**Kick-off: solvent safety cap with two tube fittings**

Laboratories that feed a liquid chromatography pump or a small dispense line from a solvent bottle need a closed cap. Open or home-drilled caps let vapour out and dust in. Our cap holds two suction tubes, lets clean air in as liquid leaves, and relieves pressure when the bottle warms. We plan 10,000 a year.

**It must fit**
- 38-430 bottle necks: thread 37.49 mm outside, 35.10 mm at the root, pitch 4.23 mm, flat rim from 27 to 35 mm across.
- Tubes of 3.2 mm (1/8 inch), each running to the bottle's floor in one length.
- The 1/4-28 UNF plugs with 60 degree cone noses that users already own, for blanking a tube port.
- Vent hoses, by a female Luer lock to ISO 80369-7 at the air inlet.

**It must do**
- Seal by hand at no more than 2.5 N m. Opening and closing must not twist the tubes.
- Keep the bottle within 0.1 bar of room pressure, above and below, with up to 300 ml/min drawn off.
- Keep out dust above 0.5 micron.
- Take a sideways pull of 5 N at the air inlet.
- Let the user renew whatever clogs or ages every six months, without tools. A reminder without power shows when. It must turn through at least half a turn to face the user, with both tubes in place.

**Limits**
- No taller than 100 mm and no heavier than 60 g, so that small bottles stay steady.
- Nothing may stand out beyond a 95 mm bottle, as bottles stand side by side.
- Water, methanol, isopropanol and acetonitrile splash the underside. Nothing may leach that trace analysis would see.

We are a small shop that moulds and turns plastic laboratory fittings. We make no rubber, membranes or printed films, and assembly is by hand at one bench.

The designer's answer:

## What loads the cap

Pressure is a small load. At 0.1 bar over a 34.6 mm seal the bottle pushes up with 0.01 N/mm² × 940 mm² = 9.4 N. The hand is the large one. With friction of about 0.18 at thread and shoulder, 2 N m on this neck gives roughly 290 N of clamping. The third load is the 5 N pull at the air inlet, whose moment grows with the inlet's height. The seal must also hold for months in a solvent-proof plastic, and such plastics creep.

## Keeping the tubes still while the cap turns

A one-piece cap is simplest, but it winds up both tubes every time it is opened. I split it into a core that carries the tubes and a screw ring that turns round it. The ring's 3 mm shoulder presses on the core's flange through a PTFE slip washer 0.5 mm thick, which gives the ring a second face to slide on. A bead 29 mm across on the core passes once through the ring's 28.4 mm opening and then catches by 0.3 mm a side, so unscrewing the ring lifts the core. The ring runs on the 28 mm core with 0.2 mm a side and has about 0.7 mm of end play.

The core faces the solvent, so it is PTFE. The ring stays outside the seal and can be polypropylene. Its volume is about 14 cm³, so in PTFE it would weigh some 18 g more and take the 50 g cap past the 60 g limit.

## A bottle seal that survives creep

A plain PTFE flange on the rim seals at first, then creeps and loses its load. A bare O-ring keeps its load but sits in solvent vapour. I put the O-ring behind a PTFE lip 0.5 mm thick. The lip meets the rim, and the FKM ring of 29 × 2.5 mm is the spring.

The lip is turned dished by 7 degrees, so off the bottle the groove is 2.5 mm wide at the cord and nothing is squeezed. Pressed flat, the groove is 2.0 mm wide, a squeeze of 20%. Flattening moves the lip's edge 0.69 mm over a free length of 5.6 mm. The bending strain is about 3 × 0.25 × 0.69 / 5.6² = 1.7%, which PTFE bears. The lip's root lies at 23.4 mm, inside the 27 mm neck bore, so the lip can follow the rim.

## Gripping a tube without a loose ferrule

A flanged tube end needs a tool and cannot slide through to the bottle's floor. A loose ferrule works but can be lost. I give the hollow screw its own cone nose. The tip is 0.25 mm thick with a 3.25 mm bore. A quarter turn past contact advances it 0.23 mm, and the 60 degree seat can then close it by up to 0.13 mm a side, against 0.025 mm of play. The head stays 1.6 mm clear of the core, so the cone is the only stop. PFA suits this: it resists the solvents like PTFE, but it can be moulded.

All three ports are alike: 1/4-28 UNF with 7.5 mm engaged, a cone seat 12 mm down, and a 3.35 mm passage. Users' cone plugs seal in them if they are long enough to reach the seat.

## Breathing both ways through one port

Separate inlet and relief valves need two ports, and two filters if both paths are to stay clean. A bought EPDM duckbill with an umbrella for its flange does both jobs. It is specified to open inward at 20 mbar and outward at 70 mbar, both inside the 0.1 bar limit. A bought 0.2 micron PTFE disc above it filters the air.

The valve's collar is 20.8 mm across. Down on the core it would need 10.4 + 3.5 = 13.9 mm to the next fitting's axis, and the ports are 12.0 mm apart. Spreading them that far, still a quarter turn apart, would run the tube passages into the root of the seal groove. A third of a turn apart on the same circle, they would leave only 0.8 mm between collar and head, with no room for fingers. So the valve stands on a stem. A fitting must rise 12.9 mm to leave its port, which brings its head to 20.7 mm above the core. It passes under the cup with about 1 mm to spare.

The height costs strength. At the thread root the polypropylene stem is about 5.24 mm across with a 2.07 mm bore, a section modulus of 13.8 mm³. A pull of 5 N at 44 mm gives 220 / 13.8 = 16 MPa, about half of yield.

The stem's cone seals on the port's seat. After 0.2 mm of bedding in, its foot lands on the core. Valve, filter and reminder unscrew as one unit every six months.

## Where a 41.5 mm reminder can go

A bought six-month indicator label measures 19 × 41.5 mm. Standing up from the valve's lid it would reach about 121 mm. Hanging straight down it would strike the front fitting and the core as it turns. I hang it on a plate that leans out 20 degrees, which clears the far fitting by 0.9 mm. Its corners reach 37 mm from the bottle's axis.

A closed eye turns freely on the Luer neck, so turning the tag does not loosen the valve. A heel on the plate leans on the valve's collar and keeps the tag level. Two keyways let the eye pass the Luer lugs.

## Making 10,000 a year

PTFE cannot be melt moulded, so the core is turned from rod and ported on the mill with stock drills and a tap. Lip and groove are cut last, so no jaw touches them. The other made pieces are injection moulded, which asks for draft and thin, even walls. The ring's flutes run out at the top so that they draw, and an unscrewing core forms its thread. Slides form the fitting's thread and the Luer lugs. One unscrewing bush forms the valve's cone, thread and foot, so no parting line crosses the seal.

O-ring, slip washer, duckbill, filter and indicator are bought.

## Putting it together

The O-ring is stretched over the lip, the slip washer is laid on the flange, and the ring is pressed down over the bead. The valve seat is welded into the valve body ultrasonically, and the duckbill is pushed through its floor, lips first. The filter goes on the seat's rim, and welding the lid squeezes its edge from 1.5 to 1.2 mm. The valve is then tested both ways. The fittings go into the core until their noses touch the seats, then the valve, finger tight. Last, the label is stuck to its carrier, and the carrier is dropped over the lugs and turned.

## Check against the brief

- **Neck fit:** met. The ring's thread is 38 mm at the root and 35.6 mm at the crests, about 0.25 mm clear of the neck at each.
- **Seal at 2.5 N m or less:** to be tested. Pressing the lip flat is estimated to take the 290 N that 2 N m gives.
- **Tubes in one length:** not shown. Nominal play is 0.05 mm in the fitting's tip and 0.15 mm in the core, but the tolerances of tube and moulded tip can use up the first and have to be worked out. The grip on the tube is to be tested.
- **Tubes not twisted:** not met. The ring turns freely on the core, but as it tightens only friction on the rim holds the core still. Straight on the flange, the shoulder would drag the core with 0.18 × 290 N × 16 mm = 0.84 N m, and at equal friction the rim can hold no more than that. The slip washer lies between them, as the user's other hand is on the bottle. The easier of its two faces sets the drag, but no sum shows that either slides more easily than the lip on the rim. Before release, trials on dry and wet rims must show that the washer slides before the lip does; otherwise a thrust bearing with less drag must take its place.
- **Cone plugs:** to be tested. Thread and cone angle match, but the seat lies 12 mm down, and a short plug would not reach it.
- **Luer lock:** to be tested. It has a 6% taper, a 4.3 mm mouth and 9.5 mm of depth, but ISO 80369-7 also asks for leakage and holding tests.
- **Within 0.1 bar at 300 ml/min:** not met. The valve opens at 20 and 70 mbar, but a plugged inlet or filter blocks it both ways, and the bottle can then pass 0.1 bar. Even when clean the filter adds its own drop, which is to be tested.
- **Dust above 0.5 micron:** met by the 0.2 micron membrane.
- **5 N at the inlet:** to be tested. Plain bending puts 16 MPa in the stem, but the notch of its thread, the tightening load, the PTFE thread that holds it and the welds are not worked out.
- **Six-month change without tools:** to be tested. Filter, duckbill and label come out by hand with the valve, but the lip and O-ring stay in the core, and how long they last is not known.
- **Half a turn of the reminder:** met, with about 200 degrees free between straight tubes. It goes all round only with the tubes out.
- **Height:** met, 87.5 mm against 100 mm.
- **Mass:** met, about 50 g against 60 g.
- **Inside a 95 mm bottle:** met, 37 mm from the axis against 47.5 mm.
- **Nothing leached:** to be tested. The polypropylene stem and valve seat and the EPDM duckbill meet vapour and splashes.
- **Volume and trade:** trade met, as rubber, membrane and label are bought. Volume is not shown: the minutes each cap takes at the one bench have to be worked out for 10,000 a year.

Weak spots remain. The stem starts to yield at about 10 N sideways or 0.45 N m of tightening, which fingers can reach on a 20.8 mm collar. Before release the stem needs a stronger material or the grip a torque limit. Relief shares the filter and the inlet, so a plugged inlet blocks it. It is meant for a bottle that warms, not one that boils, and its own flow is still to be tested. A warming bottle with a plugged inlet or filter could burst, so before release the core needs a second relief path that bypasses both, opens only outward and above 70 mbar, and can be renewed by hand. Its flow at 0.1 bar has to be tested. The model does not yet have this second relief path, whose valve and seat in the core have still to be worked out. Nor does it have a second filtered inlet, which the bottle needs if the first plugs while liquid is drawn off. Only 4.7 mm separates the front fitting's head from the stem, which is tight for a gloved finger. An upright tube in that fitting clears the valve's collar by only 0.02 mm, so it has to be bent aside when the valve is changed.

design.py (build123d, millimetres) builds the pieces and their assembly, and ends with product, the parts list, where each made piece names the folder of its shop programs. Its other words: bodies: what moves as one, the first standing still; joins: how the copies of a body hold; joints: a tree, each at 0 in the pose drawn; holds_by: the pair that keeps a setting, or hand, or load; lifts_off: kept on by its weight, or free to be pulled out; stops: copies that meet at the end of a range; order: each copy with the way it comes from, and how far; show: about six seconds of the product at work; part_of: the larger machine; yearly: how many are made in a year; spec: the ratings, loads, sizes and flows of such a product; turn: leaves its place by turning; tolerances: datums, sizes and fits that matter, by piece.

FILE: design.py
"""Solvent safety cap for a 38-430 bottle neck: two tube fittings and a filtered air valve with overpressure relief."""
from math import ceil, cos, radians, sin, tan

from build123d import *


DRAFT, VALVE_DRAFT = 0.6, 1  # degrees that upright moulded walls lean
SLOPE, VALVE_SLOPE = tan(radians(DRAFT)), tan(radians(VALVE_DRAFT))
INSIDE_R = 0.6  # inside corners of mouldings
STANDING = (Align.CENTER, Align.CENTER, Align.MIN)

# Screw ring; heights from its foot
RING_D, RING_H, RING_CHAMFER = 46.8, 29.5, 0.8
BAND_H = 4.5
FLUTES, FLUTE_R, FLUTE_DEPTH = 20, 4, 2
NECK_THREAD_D, NECK_CREST_D, NECK_PITCH = 38, 35.6, 4.23  # 38-430 buttress thread, for a neck of 37.49 and 35.10
NECK_FLANKS = [10, 45]  # loaded and free flank, degrees from level
THREAD_LEAD_IN = 1
SHOULDER_T = 3
SHOULDER_Z = RING_H - SHOULDER_T
OPENING_D, OPENING_EDGE = 28.4, 0.2
OPENING_RAMP, OPENING_RAMP_H = 0.4, 2.5  # leads the core's bead through

# Slip washer between the ring's shoulder and the core's flange
SLIP_BORE, SLIP_D, SLIP_T = 29.5, 33.5, 0.5  # passes the core's bead, and stays inside the crests of the ring's thread

# Core; heights from the ring's foot
CORE_D, CORE_TOP, CORE_EDGE_R = 28, 43.5, 1.5
BEAD_D, BEAD_W, BEAD_Z = 29, 1.6, 30.7
FLANGE_D, FLANGE_T = NECK_CREST_D - 1, 3  # turns inside the crests of the ring's thread
SEAL_BORE, SEAL_CORD = 29, 2.5  # O-ring, 80 Shore A
GROOVE_D, GROOVE_W = SEAL_BORE + 0.3, 0.8 * SEAL_CORD  # its width on the bottle, where 2 N m presses the lip flat
LIP_T = 0.5  # seals on the rim of the 38-430 neck
LIP_DISH = 7  # degrees; off the bottle the O-ring just fits, and the lip bears no load
LIP_ROOT_D, LIP_ROOT_R = 23.4, 0.5  # well inside the neck's bore, so the O-ring bears the load
LIP_SLOPE = tan(radians(LIP_DISH))
LIP_DROP = (FLANGE_D - LIP_ROOT_D) / 2 * LIP_SLOPE
FLANGE_TOP = SHOULDER_Z - SLIP_T
GROOVE_TOP = FLANGE_TOP - FLANGE_T
GROOVE_BOTTOM = GROOVE_TOP - GROOVE_W
CORE_BOTTOM = GROOVE_BOTTOM - LIP_T

# Ports, 1/4-28 UNF with a cone seat; depths from the core's top
PORT_CIRCLE_R = 8.5
TUBE_PORTS, AIR_PORT = [(-PORT_CIRCLE_R, 0), (0, -PORT_CIRCLE_R)], (PORT_CIRCLE_R, 0)
PORTS = [*TUBE_PORTS, AIR_PORT]
UNF_D, UNF_PITCH, TAP_DRILL = 6.35, 0.907, 5.5
ENGAGED_L = 7.5  # full thread of a fitting or the valve in its port
PORT_THREAD_DEPTH = ENGAGED_L + 3  # with the tap's lead and the last quarter turn
PORT_DEPTH = PORT_THREAD_DEPTH + 1.5
SEAT_D, SEAT_ANGLE = 4.8, 60
SEAT_SLOPE = tan(radians(SEAT_ANGLE / 2))
TUBE_BORE = 3.35  # passes a 3.2 (1/8 inch) tube

# Tube fitting; heights from the core's top
HEAD_D, HEAD_Z, HEAD_TOP, HEAD_CHAMFER = 7, 1.8, 7.8, 0.5
HEAD_FOOT_Z = 2.4  # where the underside runs out at the corners
GRIPS, GRIP_R, GRIP_DEPTH = 6, 5, 0.4
MOUTH_D, MOUTH_DEPTH = 4.4, 1.2
RELIEF_D, RELIEF_W = 5.5, 0.5
THREAD_CHAMFER = 0.5
NOSE_BORE = 3.25  # slides on a 3.2 (1/8 inch) tube
NOSE_D, NOSE_TIP_D = 4.2, 3.75  # only the thin tip meets the seat, which closes it on the tube
SPIGOT_D, NOSE_TAPER_L = 5.1, 1.5  # behind the tip the nose is slimmer than the seat
NOSE_Z = -PORT_DEPTH - (SEAT_D - NOSE_D) / 2 / SEAT_SLOPE
NOSE_TIP_Z = -PORT_DEPTH - (SEAT_D - NOSE_TIP_D) / 2 / SEAT_SLOPE

# Valve body; heights from the core's top
TIP_BORE = 1.8  # inside the 1/4-28 UNF thread
TIP_CONE_Z = -PORT_DEPTH + (SPIGOT_D - SEAT_D) / 2 / SEAT_SLOPE  # the cone seals on the port's whole seat
STEM_FOOT_Z = 0.2  # the cone beds in so far; then the foot lands on the core as a stop
STEM_FOOT_D, STEM_TOP_D, STEM_H, STEM_BLEND = 7.5, 8.3, 19.3, 1
CUP_D, CUP_Z, CUP_TOP = 19.2, 22.2, 28.8
COLLAR_D, COLLAR_Z, COLLAR_TOP = 20.8, 30.4, 32.7
RIM_D, RIM_Z = 18.8, 34
RIB_W, RIB_DEPTH, RIB_FLANK, RIB_CREST_R, RIB_Z = 4, 1.4, 55, 10.3, 23.4
PAD_R, PAD_Z, PAD_ARC = 10.2, 26.5, 54  # grip pad between two ribs
PAD_STARTS = [90, 270]
SOCKET_D, LID_Z = 16.8, 30.6  # takes the lid
TRAP_D, TRAP_Z = 18, 32.4  # room round the lid for weld flash
CUP_BORE = 15.6
POCKET_D, POCKET_Z, POCKET_H, POCKET_LEDGE = 14, 22.6, 1.8, 0.9  # takes the valve seat
STEM_BORE, STEM_BORE_Z, STEM_BORE_TOP = 5.2, 2, 20.3

# Shear joints of lid and valve seat
PILOT_PLAY, PILOT_H = 0.3, 0.6  # centres the piece for welding
SHEAR = 0.4  # what overlaps the body melts in the ultrasonic weld

# Valve seat: a cup with the duckbill in its floor and the filter on its rim; heights from the core's top
CHAMBER_D, FLOOR_T, FLOOR_HOLE = 12, 1.5, 3.4
FILTER_SEAT_D = CUP_BORE - 1  # leaves room for the gate's stub
FLOOR_TOP = POCKET_Z + FLOOR_T
VENTS, VENT_D, VENT_CIRCLE_R = 4, 1, 2.9  # relief holes under the umbrella
SUPPORTS, SUPPORT_T, SUPPORT_TIP_R = 6, 0.8, 4.7  # ribs under the filter

# Filter disc
FILTER_D, FILTER_T = 15, 1.5  # membrane on a felt backing; the membrane lies on the seat
FILTER_GAP = 1.2  # the lid squeezes the disc's rim by a fifth
FILTER_Z = LID_Z - FILTER_GAP

# Duckbill with an umbrella for a flange, as sold; heights from the valve seat's floor
UMBRELLA_D, UMBRELLA_T, UMBRELLA_RISE, UMBRELLA_LAND = 8.5, 0.65, 0.7, 0.3
UMBRELLA_PRELOAD = 0.3  # its rim lifts at 70 mbar in the bottle, and shuts again
BARREL_D, CROWN_Z = FLOOR_HOLE + 0.2, 1.6  # seals in the floor
BULB_D, BULB_L = 4.4, 1.2  # catches under the floor
BILL_D, BILL_BORE, BILL_ROOT_Z = 3.3, 2.3, -3.5
BILL_TIP_T, BILL_ANGLE, BILL_LIP_L = 0.6, 22, 3.5
SLIT_W, SLIT_L = 0.01, 0.7  # cut by its maker with a blade; the lips touch over this length

# Valve lid, with a female Luer lock to ISO 80369-7; heights from the core's top
LID_CONE_Z, LID_TOP_D, LID_TOP = 33.6, 14, 36
LID_WALL = 1.5
LUER_D, LUER_TOP = 6.3, 44
LUER_MOUTH, LUER_TAPER = 4.3, 0.06
LUG_D, LUG_W, LUG_CREST, LUG_FLANK = 7.8, 3.4, 0.35, 26
LUG_LEAD, LUG_ARC, LUG_SINK = 5, 70, 0.05  # lead, degrees round the neck, and depth of the root in it

# Indicator carrier; origin on the lid's top
CARRIER_W, CARRIER_T, CARRIER_CORNER_R = 19.2, 1.3, 2.2
CARRIER_BACK, CARRIER_REACH, CARRIER_BEND_R = 3, 11.9, 0.6
PLATE_L, PLATE_LEAN, CARRIER_TURN = 43.5, 20, -32
EYE_PLAY, EYE_BOW = 0.2, 2.2  # closed eye, free on the Luer neck; the back edge bows out behind the neck
KEYWAY_PLAY = 0.4  # two keyways pass the Luer lugs
HEEL_T, HEEL_PLAY = 1, 0.05  # rib behind the plate that leans on the valve's collar, so the tag hangs level

# Time indicator; places from its middle, y up the plate
LABEL_W, LABEL_L, LABEL_T, LABEL_CORNER_R, LABEL_MARGIN = 19, 41.5, 0.5, 2, 0.3
WINDOW_W, WINDOW_L, WINDOW_Y, WINDOW_DEPTH = 6.8, 18, 8, 0.3
START_TICK_Y, START_TICK_W, TICK_L = 0.3, 0.4, 1.4
MONTH_TICKS = [(WINDOW_W / 2, 7), (-WINDOW_W / 2, 12)]  # one and three months; the window ends at six
BUTTON_D, BUTTON_H, BUTTON_Y = 10.5, 2.2, -12


def corner(sketch, point):
    """The sketch's corner nearest to a point."""
    return sketch.vertices().sort_by_distance(point)[0]


def make_screw_ring():
    foot_r, top_r = RING_D / 2, RING_D / 2 - RING_H * SLOPE
    thread_r, opening_r = NECK_THREAD_D / 2, OPENING_D / 2
    with BuildPart() as ring:
        with BuildSketch(Plane.XZ) as section:
            Polygon((thread_r + THREAD_LEAD_IN, 0), (foot_r, 0),
                    (top_r, RING_H - RING_CHAMFER), (top_r - RING_CHAMFER, RING_H),
                    (opening_r + OPENING_EDGE, RING_H), (opening_r, RING_H - OPENING_EDGE),
                    (opening_r, SHOULDER_Z + OPENING_RAMP_H), (opening_r + OPENING_RAMP, SHOULDER_Z),
                    (thread_r, SHOULDER_Z), (thread_r, THREAD_LEAD_IN), align=None)
            fillet(corner(section, (thread_r, SHOULDER_Z)), INSIDE_R)
        revolve(axis=Axis.Z)
        with Locations((0, 0, BAND_H)), PolarLocations(foot_r - FLUTE_DEPTH + FLUTE_R, FLUTES, start_angle=180 / FLUTES):
            Cone(FLUTE_R, FLUTE_R + RING_H * SLOPE, RING_H, align=STANDING, mode=Mode.SUBTRACT)
    return ring.part


def make_core():
    core_r, flange_r, groove_r = CORE_D / 2, FLANGE_D / 2, GROOVE_D / 2
    root_r, root_top = LIP_ROOT_D / 2, GROOVE_BOTTOM + 2 * LIP_ROOT_R
    with BuildPart() as core:
        with BuildSketch(Plane.XZ) as section:
            with BuildLine():
                outline = Polyline((core_r, BEAD_Z + BEAD_W / 2), (core_r, CORE_TOP), (0, CORE_TOP),
                                   (0, CORE_BOTTOM), (root_r, CORE_BOTTOM), (flange_r, CORE_BOTTOM - LIP_DROP),
                                   (flange_r, GROOVE_BOTTOM - LIP_DROP), (root_r, GROOVE_BOTTOM), (root_r, root_top),
                                   (groove_r, root_top), (groove_r, GROOVE_TOP), (flange_r, GROOVE_TOP),
                                   (flange_r, FLANGE_TOP), (core_r, FLANGE_TOP), (core_r, BEAD_Z - BEAD_W / 2))
                ThreePointArc(outline @ 1, (BEAD_D / 2, BEAD_Z), outline @ 0)
            make_face()
            fillet(corner(section, (core_r, CORE_TOP)), CORE_EDGE_R)
            with Locations((root_r, GROOVE_BOTTOM + LIP_ROOT_R)):
                Circle(LIP_ROOT_R, mode=Mode.SUBTRACT)
        revolve(axis=Axis.Z)
        # Ports: thread, tap drill, cone seat and tube passage
        with Locations(Plane.XY.offset(CORE_TOP)), Locations(*PORTS):
            Hole(UNF_D / 2, PORT_THREAD_DEPTH)
            Hole(TAP_DRILL / 2, PORT_DEPTH)
        with Locations(Plane.XY.offset(CORE_TOP - PORT_DEPTH)), Locations(*PORTS):
            CounterSinkHole(TUBE_BORE / 2, SEAT_D / 2, counter_sink_angle=SEAT_ANGLE)
    return core.part


def make_seal_ring():
    with BuildPart() as seal:
        Torus((SEAL_BORE + SEAL_CORD) / 2, SEAL_CORD / 2)
    return seal.part


def make_slip_washer():
    with BuildPart() as washer:
        with BuildSketch():
            Circle(SLIP_D / 2)
            Circle(SLIP_BORE / 2, mode=Mode.SUBTRACT)
        extrude(amount=SLIP_T)
    return washer.part


def make_tube_fitting():
    bore_r, thread_r, relief_r, head_r = NOSE_BORE / 2, UNF_D / 2, RELIEF_D / 2, HEAD_D / 2
    head_h, relief_z = HEAD_TOP - HEAD_Z, HEAD_Z - RELIEF_W
    top_r, mouth_z = head_r - head_h * SLOPE, HEAD_TOP - MOUTH_DEPTH
    with BuildPart() as fitting:
        with BuildSketch(Plane.XZ):
            Polygon((bore_r, NOSE_TIP_Z), (NOSE_TIP_D / 2, NOSE_TIP_Z), (NOSE_D / 2, NOSE_Z), (SPIGOT_D / 2, NOSE_Z + NOSE_TAPER_L),
                    (thread_r - THREAD_CHAMFER, -ENGAGED_L - THREAD_CHAMFER), (thread_r, -ENGAGED_L),
                    (thread_r, relief_z - THREAD_CHAMFER), (relief_r, relief_z), (relief_r, HEAD_Z),
                    (head_r, HEAD_FOOT_Z), (top_r, HEAD_TOP - HEAD_CHAMFER), (top_r - HEAD_CHAMFER, HEAD_TOP),
                    (MOUTH_D / 2, HEAD_TOP), (bore_r + (mouth_z - NOSE_TIP_Z) * SLOPE, mouth_z), align=None)
        revolve(axis=Axis.Z)
        with Locations((0, 0, HEAD_Z)), PolarLocations(head_r - GRIP_DEPTH + GRIP_R, GRIPS):
            Cone(GRIP_R, GRIP_R + head_h * SLOPE, head_h, align=STANDING, mode=Mode.SUBTRACT)
    return fitting.part


def make_valve_body():
    thread_r, cup_r, collar_r, bore_r = UNF_D / 2, CUP_D / 2, COLLAR_D / 2, CUP_BORE / 2
    pocket_r, pocket_top = POCKET_D / 2, POCKET_Z + POCKET_H
    with BuildPart() as body:
        with BuildSketch(Plane.XZ) as outside:
            Polygon((0, NOSE_TIP_Z), (NOSE_TIP_D / 2, NOSE_TIP_Z), (SPIGOT_D / 2, TIP_CONE_Z),
                    (thread_r - THREAD_CHAMFER, -ENGAGED_L - THREAD_CHAMFER), (thread_r, -ENGAGED_L),
                    (thread_r, STEM_FOOT_Z), (STEM_FOOT_D / 2, STEM_FOOT_Z), (STEM_TOP_D / 2, STEM_H),
                    (cup_r, CUP_Z), (cup_r + (CUP_TOP - CUP_Z) * VALVE_SLOPE, CUP_TOP),
                    (collar_r - (COLLAR_TOP - COLLAR_Z) * VALVE_SLOPE, COLLAR_Z), (collar_r, COLLAR_TOP),
                    (RIM_D / 2, RIM_Z), (0, RIM_Z), align=None)
            fillet(corner(outside, (STEM_TOP_D / 2, STEM_H)), STEM_BLEND)
        revolve(axis=Axis.Z)
        # Grip pads run down from the collar, with a rib at each side
        for start in PAD_STARTS:
            with BuildSketch(Plane.XZ.rotated((0, 0, start - PAD_ARC))):
                Polygon((bore_r, RIB_Z), (cup_r, RIB_Z), (PAD_R - (COLLAR_Z - PAD_Z) * VALVE_SLOPE, PAD_Z),
                        (PAD_R, COLLAR_Z), (bore_r, COLLAR_Z), align=None)
            revolve(axis=Axis.Z, revolution_arc=PAD_ARC)
            with BuildSketch(Plane.XY.offset(COLLAR_Z)):
                with PolarLocations(RIB_CREST_R - RIB_DEPTH / 2, 2, start, -PAD_ARC, endpoint=True):
                    Trapezoid(RIB_W, RIB_DEPTH, RIB_FLANK, rotation=-90)
            extrude(amount=RIB_Z - COLLAR_Z, taper=VALVE_DRAFT)
        # Air passage, pocket for the valve seat, and lid socket
        with BuildSketch(Plane.XZ):
            Polygon((0, NOSE_TIP_Z), (TIP_BORE / 2, NOSE_TIP_Z), (TIP_BORE / 2 - NOSE_TIP_Z * SLOPE, STEM_FOOT_Z),
                    (STEM_BORE / 2 - STEM_BORE_TOP * VALVE_SLOPE, STEM_BORE_Z), (STEM_BORE / 2, STEM_BORE_TOP),
                    (pocket_r - POCKET_LEDGE, POCKET_Z), (pocket_r, POCKET_Z), (pocket_r + POCKET_H * VALVE_SLOPE, pocket_top),
                    (bore_r - (LID_Z - pocket_top) * VALVE_SLOPE, pocket_top), (bore_r, LID_Z),
                    (SOCKET_D / 2, LID_Z), (SOCKET_D / 2 + (TRAP_Z - LID_Z) * VALVE_SLOPE, TRAP_Z), (TRAP_D / 2, TRAP_Z),
                    (TRAP_D / 2 + (RIM_Z - TRAP_Z) * VALVE_SLOPE, RIM_Z), (0, RIM_Z), align=None)
        revolve(axis=Axis.Z, mode=Mode.SUBTRACT)
    return body.part


def shear_joint(socket_d, z):
    """Section of a spigot's pilot and the ramp up to its weld, in a socket whose floor is at z."""
    pilot_r, shear_r = (socket_d - PILOT_PLAY) / 2, (socket_d + SHEAR) / 2
    return [(pilot_r, z), (pilot_r, z + PILOT_H), (shear_r, z + PILOT_H + shear_r - pilot_r)]


def make_valve_seat():
    chamber_r = CHAMBER_D / 2
    with BuildPart() as seat:
        with BuildSketch(Plane.XZ) as section:
            Polygon((0, POCKET_Z), *shear_joint(POCKET_D, POCKET_Z), (FILTER_SEAT_D / 2, FILTER_Z), (chamber_r, FILTER_Z),
                    (chamber_r - (FILTER_Z - FLOOR_TOP) * VALVE_SLOPE, FLOOR_TOP), (0, FLOOR_TOP), align=None)
            fillet(corner(section, (chamber_r, FLOOR_TOP)), INSIDE_R)
        revolve(axis=Axis.Z)
        with Locations((0, 0, FLOOR_TOP)):
            Hole(FLOOR_HOLE / 2)
            with PolarLocations(VENT_CIRCLE_R, VENTS):
                Hole(VENT_D / 2)
        # Filter supports
        with BuildSketch(Plane.XY.offset(FILTER_Z)):
            with PolarLocations(SUPPORT_TIP_R, SUPPORTS, start_angle=90):
                Rectangle(chamber_r + SUPPORT_T / 2 - SUPPORT_TIP_R, SUPPORT_T, align=(Align.MIN, Align.CENTER))
        extrude(amount=FLOOR_TOP - FILTER_Z, taper=-VALVE_DRAFT)
    return seat.part


def make_duckbill():
    bore_r, bill_r, barrel_r, bulb_r = BILL_BORE / 2, BILL_D / 2, BARREL_D / 2, BULB_D / 2
    with BuildPart() as duckbill:
        with BuildSketch(Plane.XZ):
            Polygon((bore_r, BILL_ROOT_Z), (bill_r, BILL_ROOT_Z), (bill_r, -FLOOR_T - BULB_L), (bulb_r, -FLOOR_T - BULB_L / 3),
                    (bulb_r, -FLOOR_T), (barrel_r, -FLOOR_T), (barrel_r, CROWN_Z), (bore_r, CROWN_Z), align=None)
        revolve(axis=Axis.Z)
    return duckbill.part


def make_duckbill_lip():
    slope, slit_x, tip_z = tan(radians(BILL_ANGLE)), SLIT_W / 2, BILL_ROOT_Z - BILL_LIP_L
    with BuildPart() as hollow:
        with BuildSketch():
            Circle(BILL_BORE / 2)
        extrude(amount=tip_z)
        split(bisect_by=Plane((slit_x, 0, tip_z + SLIT_L), z_dir=(-1, 0, slope)))
    with BuildPart() as lip:
        with BuildSketch():
            Circle(BILL_D / 2)
        extrude(amount=tip_z)
        with BuildSketch(Plane.XZ):
            Polygon((slit_x, tip_z), (BILL_TIP_T / 2, tip_z), (BILL_TIP_T / 2 + BILL_LIP_L * slope, BILL_ROOT_Z),
                    (slit_x, BILL_ROOT_Z), align=None)
        extrude(amount=BILL_D, both=True, mode=Mode.INTERSECT)
        add(hollow.part, mode=Mode.SUBTRACT)
    return lip.part


def make_duckbill_umbrella():
    barrel_r, rim_r, rim_z = BARREL_D / 2, UMBRELLA_D / 2, -UMBRELLA_PRELOAD
    with BuildPart() as umbrella:
        with BuildSketch(Plane.XZ):
            Polygon((barrel_r, rim_z + UMBRELLA_RISE), (rim_r - UMBRELLA_LAND, rim_z), (rim_r, rim_z),
                    (rim_r, rim_z + UMBRELLA_T), (barrel_r, rim_z + UMBRELLA_RISE + UMBRELLA_T), align=None)
        revolve(axis=Axis.Z)
    return umbrella.part


def make_filter_disc():
    with BuildPart() as disc:
        with BuildSketch():
            Circle(FILTER_D / 2)
        extrude(amount=FILTER_T)
    return disc.part


def make_valve_lid():
    neck_r, chamber_r, ceiling_z = LUER_D / 2, CHAMBER_D / 2, LID_TOP - LID_WALL
    root_r, crest_r = neck_r - LUG_SINK, LUG_D / 2
    flank_h, rise = (crest_r - root_r) * tan(radians(LUG_FLANK)), LUG_LEAD * LUG_ARC / 360
    lug_top = LUER_TOP - rise
    lug_z = lug_top - 2 * flank_h - LUG_CREST
    # A lug is a short length of the two-start, right-hand lock thread, its ends cut along the slide's draw
    with BuildPart() as lug:
        with BuildLine():
            Helix(LUG_LEAD, rise, root_r, center=(0, 0, lug_z))
        with BuildSketch(Plane.XZ):
            Polygon((root_r, lug_z), (crest_r, lug_z + flank_h), (crest_r, lug_top - flank_h), (root_r, lug_top), align=None)
        sweep(is_frenet=True)
        with BuildSketch():
            Rectangle(2 * LUG_D, LUG_W, rotation=LUG_ARC / 2)
        extrude(amount=LUER_TOP, mode=Mode.INTERSECT)
    with BuildPart() as lid:
        # Spigot, cone and neck
        with BuildSketch(Plane.XZ) as section:
            Polygon((0, ceiling_z), (chamber_r - (ceiling_z - LID_Z) * VALVE_SLOPE, ceiling_z), (chamber_r, LID_Z),
                    *shear_joint(SOCKET_D, LID_Z), ((SOCKET_D + SHEAR) / 2, LID_CONE_Z),
                    (LID_TOP_D / 2, LID_TOP), (neck_r, LID_TOP), (neck_r, LUER_TOP), (0, LUER_TOP), align=None)
            fillet(corner(section, (chamber_r, ceiling_z)), INSIDE_R)
        revolve(axis=Axis.Z)
        with PolarLocations(0, 2, start_angle=-LUG_ARC / 2):
            add(lug.part)
        # Luer socket
        with BuildSketch(Plane.XZ):
            Polygon((0, ceiling_z), ((LUER_MOUTH - (LUER_TOP - ceiling_z) * LUER_TAPER) / 2, ceiling_z),
                    (LUER_MOUTH / 2, LUER_TOP), (0, LUER_TOP), align=None)
        revolve(axis=Axis.Z, mode=Mode.SUBTRACT)
    return lid.part


def plate_face(down):
    """The carrier's sloping face, so far down from the bend: x across, y up the slope."""
    lean = radians(PLATE_LEAN)
    return Plane((CARRIER_REACH + down * sin(lean), 0, CARRIER_T - down * cos(lean)),
                 x_dir=(0, 1, 0), z_dir=(cos(lean), 0, sin(lean)))


def make_indicator_carrier():
    end = plate_face(PLATE_L)
    outer_end, inner_end = end.origin, end.offset(-CARRIER_T).origin
    outer_bend = (CARRIER_REACH, CARRIER_T)
    inner_bend = (CARRIER_REACH - CARRIER_T * tan(radians(90 - PLATE_LEAN) / 2), 0)
    with BuildPart() as carrier:
        # Heel
        with BuildSketch(), Locations((COLLAR_D / 2 + HEEL_PLAY, 0)):
            Rectangle(CARRIER_REACH, HEEL_T, align=(Align.MIN, Align.CENTER))
        extrude(amount=COLLAR_Z - LID_TOP, taper=DRAFT)
        split(bisect_by=end.offset(-CARRIER_T / 2), keep=Keep.BOTTOM)
        # Angled plate
        with BuildSketch(Plane.XZ) as side:
            Polygon((-CARRIER_BACK, 0), inner_bend, (inner_end.X, inner_end.Z), (outer_end.X, outer_end.Z),
                    outer_bend, (-CARRIER_BACK, CARRIER_T), align=None)
            fillet(corner(side, inner_bend), CARRIER_BEND_R)
            fillet(corner(side, outer_bend), CARRIER_BEND_R + CARRIER_T)
        extrude(amount=CARRIER_W / 2, both=True)
        fillet(carrier.edges().filter_by(Axis(end.origin, end.z_dir)), CARRIER_CORNER_R)
        # Eye; the tag's weight draws its back against the neck
        with BuildSketch():
            with BuildLine():
                back = Line((-CARRIER_BACK, -CARRIER_W / 2), (-CARRIER_BACK, CARRIER_W / 2))
                SagittaArc(back @ 0, back @ 1, EYE_BOW)
            make_face()
        extrude(amount=CARRIER_T)
        with BuildSketch():
            with Locations((EYE_PLAY / 2, 0)):
                Circle((LUER_D + EYE_PLAY) / 2)
            RectangleRounded(LUG_W + KEYWAY_PLAY, LUG_D + KEYWAY_PLAY, INSIDE_R)
        extrude(amount=CARRIER_T, mode=Mode.SUBTRACT)
    return carrier.part


def make_time_indicator():
    dome_r = (BUTTON_D ** 2 / 4 + BUTTON_H ** 2) / (2 * BUTTON_H)
    with BuildPart() as label:
        with Locations((0, BUTTON_Y, LABEL_T + BUTTON_H - dome_r)):
            Sphere(dome_r)
        split(bisect_by=Plane.XY.offset(LABEL_T))
        with BuildSketch():
            RectangleRounded(LABEL_W, LABEL_L, LABEL_CORNER_R)
        extrude(amount=LABEL_T)
        with BuildSketch(Plane.XY.offset(LABEL_T)):
            with Locations((0, WINDOW_Y)):
                Rectangle(WINDOW_W, WINDOW_L)
            with Locations((-WINDOW_W / 2, START_TICK_Y), (WINDOW_W / 2, START_TICK_Y)):
                Rectangle(2 * TICK_L, START_TICK_W, mode=Mode.SUBTRACT)
            with Locations(*MONTH_TICKS):
                RegularPolygon(TICK_L, 4, mode=Mode.SUBTRACT)
        extrude(amount=-WINDOW_DEPTH, mode=Mode.SUBTRACT)
    return label.part


if __name__ == "__main__":
    fitting = make_tube_fitting()
    valve_at = Location((*AIR_PORT, CORE_TOP))
    duckbill_at = valve_at * Location((0, 0, FLOOR_TOP))
    carrier_at = valve_at * Location((0, 0, LID_TOP), (0, 0, CARRIER_TURN))
    label_at = carrier_at * plate_face(PLATE_L - LABEL_MARGIN - LABEL_L / 2).location
    assembly = Compound(children=[
        Location() * make_screw_ring(),  # Screw ring-1
        Location() * make_core(),  # Core-1
        Location((0, 0, GROOVE_TOP - SEAL_CORD / 2)) * make_seal_ring(),  # Seal ring-1
        Location((0, 0, FLANGE_TOP)) * make_slip_washer(),  # Slip washer-1
        *[Location((*port, CORE_TOP)) * fitting for port in TUBE_PORTS],  # Tube fitting
        valve_at * make_valve_body(),  # Valve body-1
        valve_at * make_valve_seat(),  # Valve seat-1
        duckbill_at * make_duckbill(),  # Duckbill-1
        *[duckbill_at * Rotation(0, 0, turn) * make_duckbill_lip() for turn in (180, 0)],  # Duckbill lip
        duckbill_at * make_duckbill_umbrella(),  # Duckbill umbrella-1
        valve_at * Location((0, 0, FILTER_Z - (FILTER_T - FILTER_GAP) / 2)) * make_filter_disc(),  # Filter disc-1
        valve_at * make_valve_lid(),  # Valve lid-1
        carrier_at * make_indicator_carrier(),  # Indicator carrier-1
        label_at * make_time_indicator(),  # Time indicator-1
    ])


def unf_thread(male, start, end, at=(0, 0)):
    return {"male": male, "d": UNF_D, "pitch": UNF_PITCH, "from": [*at, start], "to": [*at, end]}


def port_joint(name, port):
    return {"name": name, "type": "screw", "on": "core", "moves": name, "at": [*port, CORE_TOP], "axis": UP,
            "pitch": UNF_PITCH, "range": [0, ceil(-NOSE_TIP_Z / UNF_PITCH) * 360], "comes_out": True}


def lip_joint(name, side):
    return {"name": name, "type": "hinge", "on": "air valve", "moves": name, "axis": [0, -side, 0], "range": [0, LIP_OPEN],
            "at": [AIR_PORT[0] + side * BILL_BORE / 2, AIR_PORT[1], CORE_TOP + FLOOR_TOP + BILL_ROOT_Z], "holds_by": "load"}


UP, DOWN = [0, 0, 1], [0, 0, -1]
LIP_OPEN = 4  # degrees that 0.1 bar bends each lip
UMBRELLA_OPEN = 0.45  # how far 0.1 bar lifts its rim from the free shape
DUCKBILL = {"bought": f"duckbill and umbrella combination valve {UMBRELLA_D}, EPDM 60 Shore A, ready slit, "
                      "opens inward at 20 mbar and outward at 70 mbar",
            "material": "rubber EPDM", "finish": "#e4e0d6 rubber"}
PLATE_WAY = Vector(1, 0, 0).rotate(Axis.Z, CARRIER_TURN)

product = {
    "name": "Solvent safety cap 38-430 with two tube fittings and air valve",
    "yearly": 10000,
    "pieces": {
        "Screw ring": {"folder": "screw_ring", "material": "PP", "finish": "#28609b plastic",
                       "threads": [{"male": False, "d": NECK_THREAD_D, "pitch": NECK_PITCH,
                                    "form": "buttress", "minor": NECK_CREST_D, "flanks": NECK_FLANKS,
                                    "from": [0, 0, 0], "to": [0, 0, SHOULDER_Z - INSIDE_R]}]},
        "Core": {"folder": "core", "material": "PTFE", "finish": "white plastic",
                 "threads": [unf_thread(False, CORE_TOP, CORE_TOP - PORT_THREAD_DEPTH, port) for port in PORTS]},
        "Seal ring": {"bought": f"ORING {SEAL_BORE}x{SEAL_CORD}", "material": "rubber FKM", "finish": "black rubber"},
        "Slip washer": {"bought": f"flat washer {SLIP_BORE} x {SLIP_D} x {SLIP_T}, punched from PTFE sheet",
                        "material": "PTFE", "finish": "white plastic"},
        "Tube fitting": {"folder": "tube_fitting", "material": "PFA", "finish": "#22609b plastic",
                         "threads": [unf_thread(True, -ENGAGED_L - THREAD_CHAMFER, HEAD_Z - RELIEF_W)]},
        "Valve body": {"folder": "valve_body", "material": "PP", "finish": "#c4303a plastic",
                       "threads": [unf_thread(True, -ENGAGED_L - THREAD_CHAMFER, STEM_FOOT_Z)]},
        "Valve seat": {"folder": "valve_seat", "material": "PP", "finish": "#c4303a plastic"},
        "Duckbill": DUCKBILL, "Duckbill lip": DUCKBILL, "Duckbill umbrella": DUCKBILL,
        # Membrane and felt are both PTFE
        "Filter disc": {"bought": f"PTFE filter membrane 0.2 micron on PTFE felt, disc {FILTER_D} x {FILTER_T}",
                        "material": "felt", "finish": "white plastic", "grams": 0.15},
        "Valve lid": {"folder": "valve_lid", "material": "PP", "finish": "#c4303a plastic"},
        "Indicator carrier": {"folder": "indicator_carrier", "material": "PP", "finish": "translucent white plastic"},
        "Time indicator": {"bought": "self-adhesive elapsed-time indicator label, 6 months", "material": "PET",
                           "finish": "#237de6 plastic", "grams": 0.6},
    },
    "bodies": {
        "core": ["Core-1", "Seal ring-1", "Slip washer-1"],
        "ring": ["Screw ring-1"],
        "left fitting": ["Tube fitting-1"],
        "front fitting": ["Tube fitting-2"],
        "air valve": ["Valve body-1", "Valve seat-1", "Duckbill-1", "Filter disc-1", "Valve lid-1"],
        "left lip": ["Duckbill lip-1"],
        "right lip": ["Duckbill lip-2"],
        "umbrella": ["Duckbill umbrella-1"],
        "indicator": ["Indicator carrier-1", "Time indicator-1"],
    },
    "joins": [
        ["Valve seat-1", "Valve body-1", "weld"],  # ultrasonic; the seat stops on the pocket's ledge
        ["Duckbill-1", "Valve seat-1", "snap"],  # bulb under the floor; the tight barrel seals
        ["Valve lid-1", "Valve body-1", "weld"],  # ultrasonic; the lid stops on the socket's floor
        ["Time indicator-1", "Indicator carrier-1", "glue"],  # the label's own pressure-sensitive backing
        ["Screw ring-1", "Core-1", "snap"],  # pressed over the bead once, on a hand press, and then turns freely
    ],
    "joints": [
        {"name": "ring", "type": "hinge", "on": "core", "moves": "ring", "at": [0, 0, SHOULDER_Z], "axis": UP},
        # At 0 a nose meets its seat; a quarter turn more (0.05 N m) closes it on the tube
        port_joint("left fitting", TUBE_PORTS[0]),
        port_joint("front fitting", TUBE_PORTS[1]),
        port_joint("air valve", AIR_PORT),
        lip_joint("left lip", -1),
        lip_joint("right lip", 1),
        {"name": "umbrella", "type": "slide", "on": "air valve", "moves": "umbrella", "at": [*AIR_PORT, CORE_TOP + FLOOR_TOP],
         "axis": UP, "range": [0, UMBRELLA_OPEN], "holds_by": "load"},
        # The tag lies on the lid, and comes off only where its keyways meet the lugs
        {"name": "swivel", "type": "hinge", "on": "air valve", "moves": "indicator",
         "at": [*AIR_PORT, CORE_TOP + LID_TOP], "axis": UP, "lifts_off": True},
    ],
    "stops": [
        {"joint": "left fitting", "at": 0, "between": ["Tube fitting-1", "Core-1"]},
        {"joint": "front fitting", "at": 0, "between": ["Tube fitting-2", "Core-1"]},
        {"joint": "air valve", "at": 0, "between": ["Valve body-1", "Core-1"]},
    ],
    "order": [
        {"put": ["Core-1"]},
        {"put": ["Seal ring-1"], "from": DOWN, "travel": 10},  # stretched over the lip into its groove
        {"put": ["Slip washer-1"], "from": UP, "travel": 30},
        {"put": ["Screw ring-1"], "from": UP, "travel": 50},
        {"put": ["Tube fitting-1", "Tube fitting-2"], "from": UP, "travel": 20},
        {"group": "valve", "steps": [
            {"put": ["Valve body-1"]},
            {"put": ["Valve seat-1"], "from": UP, "travel": 20},
            {"put": ["Duckbill-1", "Duckbill lip-1", "Duckbill lip-2", "Duckbill umbrella-1"], "from": UP, "travel": 30},
            {"put": ["Filter disc-1"], "from": UP, "travel": 10},
            {"put": ["Valve lid-1"], "from": UP, "travel": 10}]},
        {"put": ["@valve"], "from": UP, "travel": 20},
        {"group": "tag", "steps": [
            {"put": ["Indicator carrier-1"]},
            {"put": ["Time indicator-1"], "from": PLATE_WAY, "travel": 20}]},
        {"put": ["@tag"], "from": UP, "travel": 60, "turn": {"at": [*AIR_PORT, 0], "axis": UP, "angle": -90 - CARRIER_TURN}},
    ],
    "show": [
        {"move": {"left fitting": 720, "front fitting": 720}, "seconds": 1},
        {"move": {"left fitting": 0, "front fitting": 0}, "seconds": 1},
        {"move": {"ring": -360}, "seconds": 1.5},
        {"move": {"swivel": 360}, "seconds": 2},
        {"move": {"left lip": LIP_OPEN, "right lip": LIP_OPEN}, "seconds": 0.5},
        {"move": {"left lip": 0, "right lip": 0}, "seconds": 0.5},
        {"move": {"umbrella": UMBRELLA_OPEN}, "seconds": 0.3},
        {"move": {"umbrella": 0}, "seconds": 0.3},
    ],
    "tolerances": {"Core": {"general": "ISO 2768-fK", "datums": [[FLANGE_D / 2 - 1, 0, FLANGE_TOP], [CORE_D / 2, 0, RING_H - 1]],
                            "features": [{"at": [0, 0, CORE_BOTTOM], "place": 0.05, "ra": 0.8}]}},  # in one cut with the lip
    "part_of": "solvent bottle with a 38-430 neck",
    "spec": {
        "size": [None, RING_D, CORE_TOP + LUER_TOP],
        "mates": [["Screw ring-1", "38-430 neck thread", [0, 0, 0], DOWN],
                  ["Core-1", "38-430 bottle rim", [0, 0, CORE_BOTTOM], DOWN],
                  *[["Core-1", "1/4-28 UNF", [*port, CORE_TOP], UP] for port in PORTS],
                  *[[f"Tube fitting-{n}", "3.2 capillary bore", [*port, CORE_TOP + HEAD_TOP], UP]
                    for n, port in enumerate(TUBE_PORTS, 1)],
                  ["Valve lid-1", "Luer lock female", [*AIR_PORT, CORE_TOP + LUER_TOP], UP]],
        "wetted": ["Core-1", "Tube fitting-1", "Tube fitting-2", "Valve body-1", "Valve seat-1", "Duckbill-1"],
        "meets": ["water", "methanol", "isopropanol", "acetonitrile"],
        # 0.1 bar under or over room pressure; the temperatures are those of ring and core, not of the label
        "bar": 0.1, "range_c": [0, 110], "celsius": [0, 110], "watts": 0, "grams": 50,
        # Air comes in by the lips and overpressure leaves by the umbrella; solvent runs inside the user's tubes
        "flows": [{"of": "air", "bar": 0.1, "in": [*AIR_PORT, CORE_TOP + LUER_TOP - 1], "out": [*AIR_PORT, CORE_BOTTOM + 1],
                   "open": {"left lip": LIP_OPEN, "right lip": LIP_OPEN}, "shut": {"left lip": 0, "right lip": 0}},
                  {"of": "air", "bar": 0.1, "in": [*AIR_PORT, CORE_BOTTOM + 1], "out": [*AIR_PORT, CORE_TOP + LUER_TOP - 1],
                   "open": {"umbrella": UMBRELLA_OPEN}, "shut": {"umbrella": 0}},
                  *[{"of": "solvent", "bar": 0.1, "in": [*port, CORE_BOTTOM + 1], "out": [*port, CORE_TOP + HEAD_TOP - 1],
                     "bore": 3.2} for port in TUBE_PORTS]],
    },
}
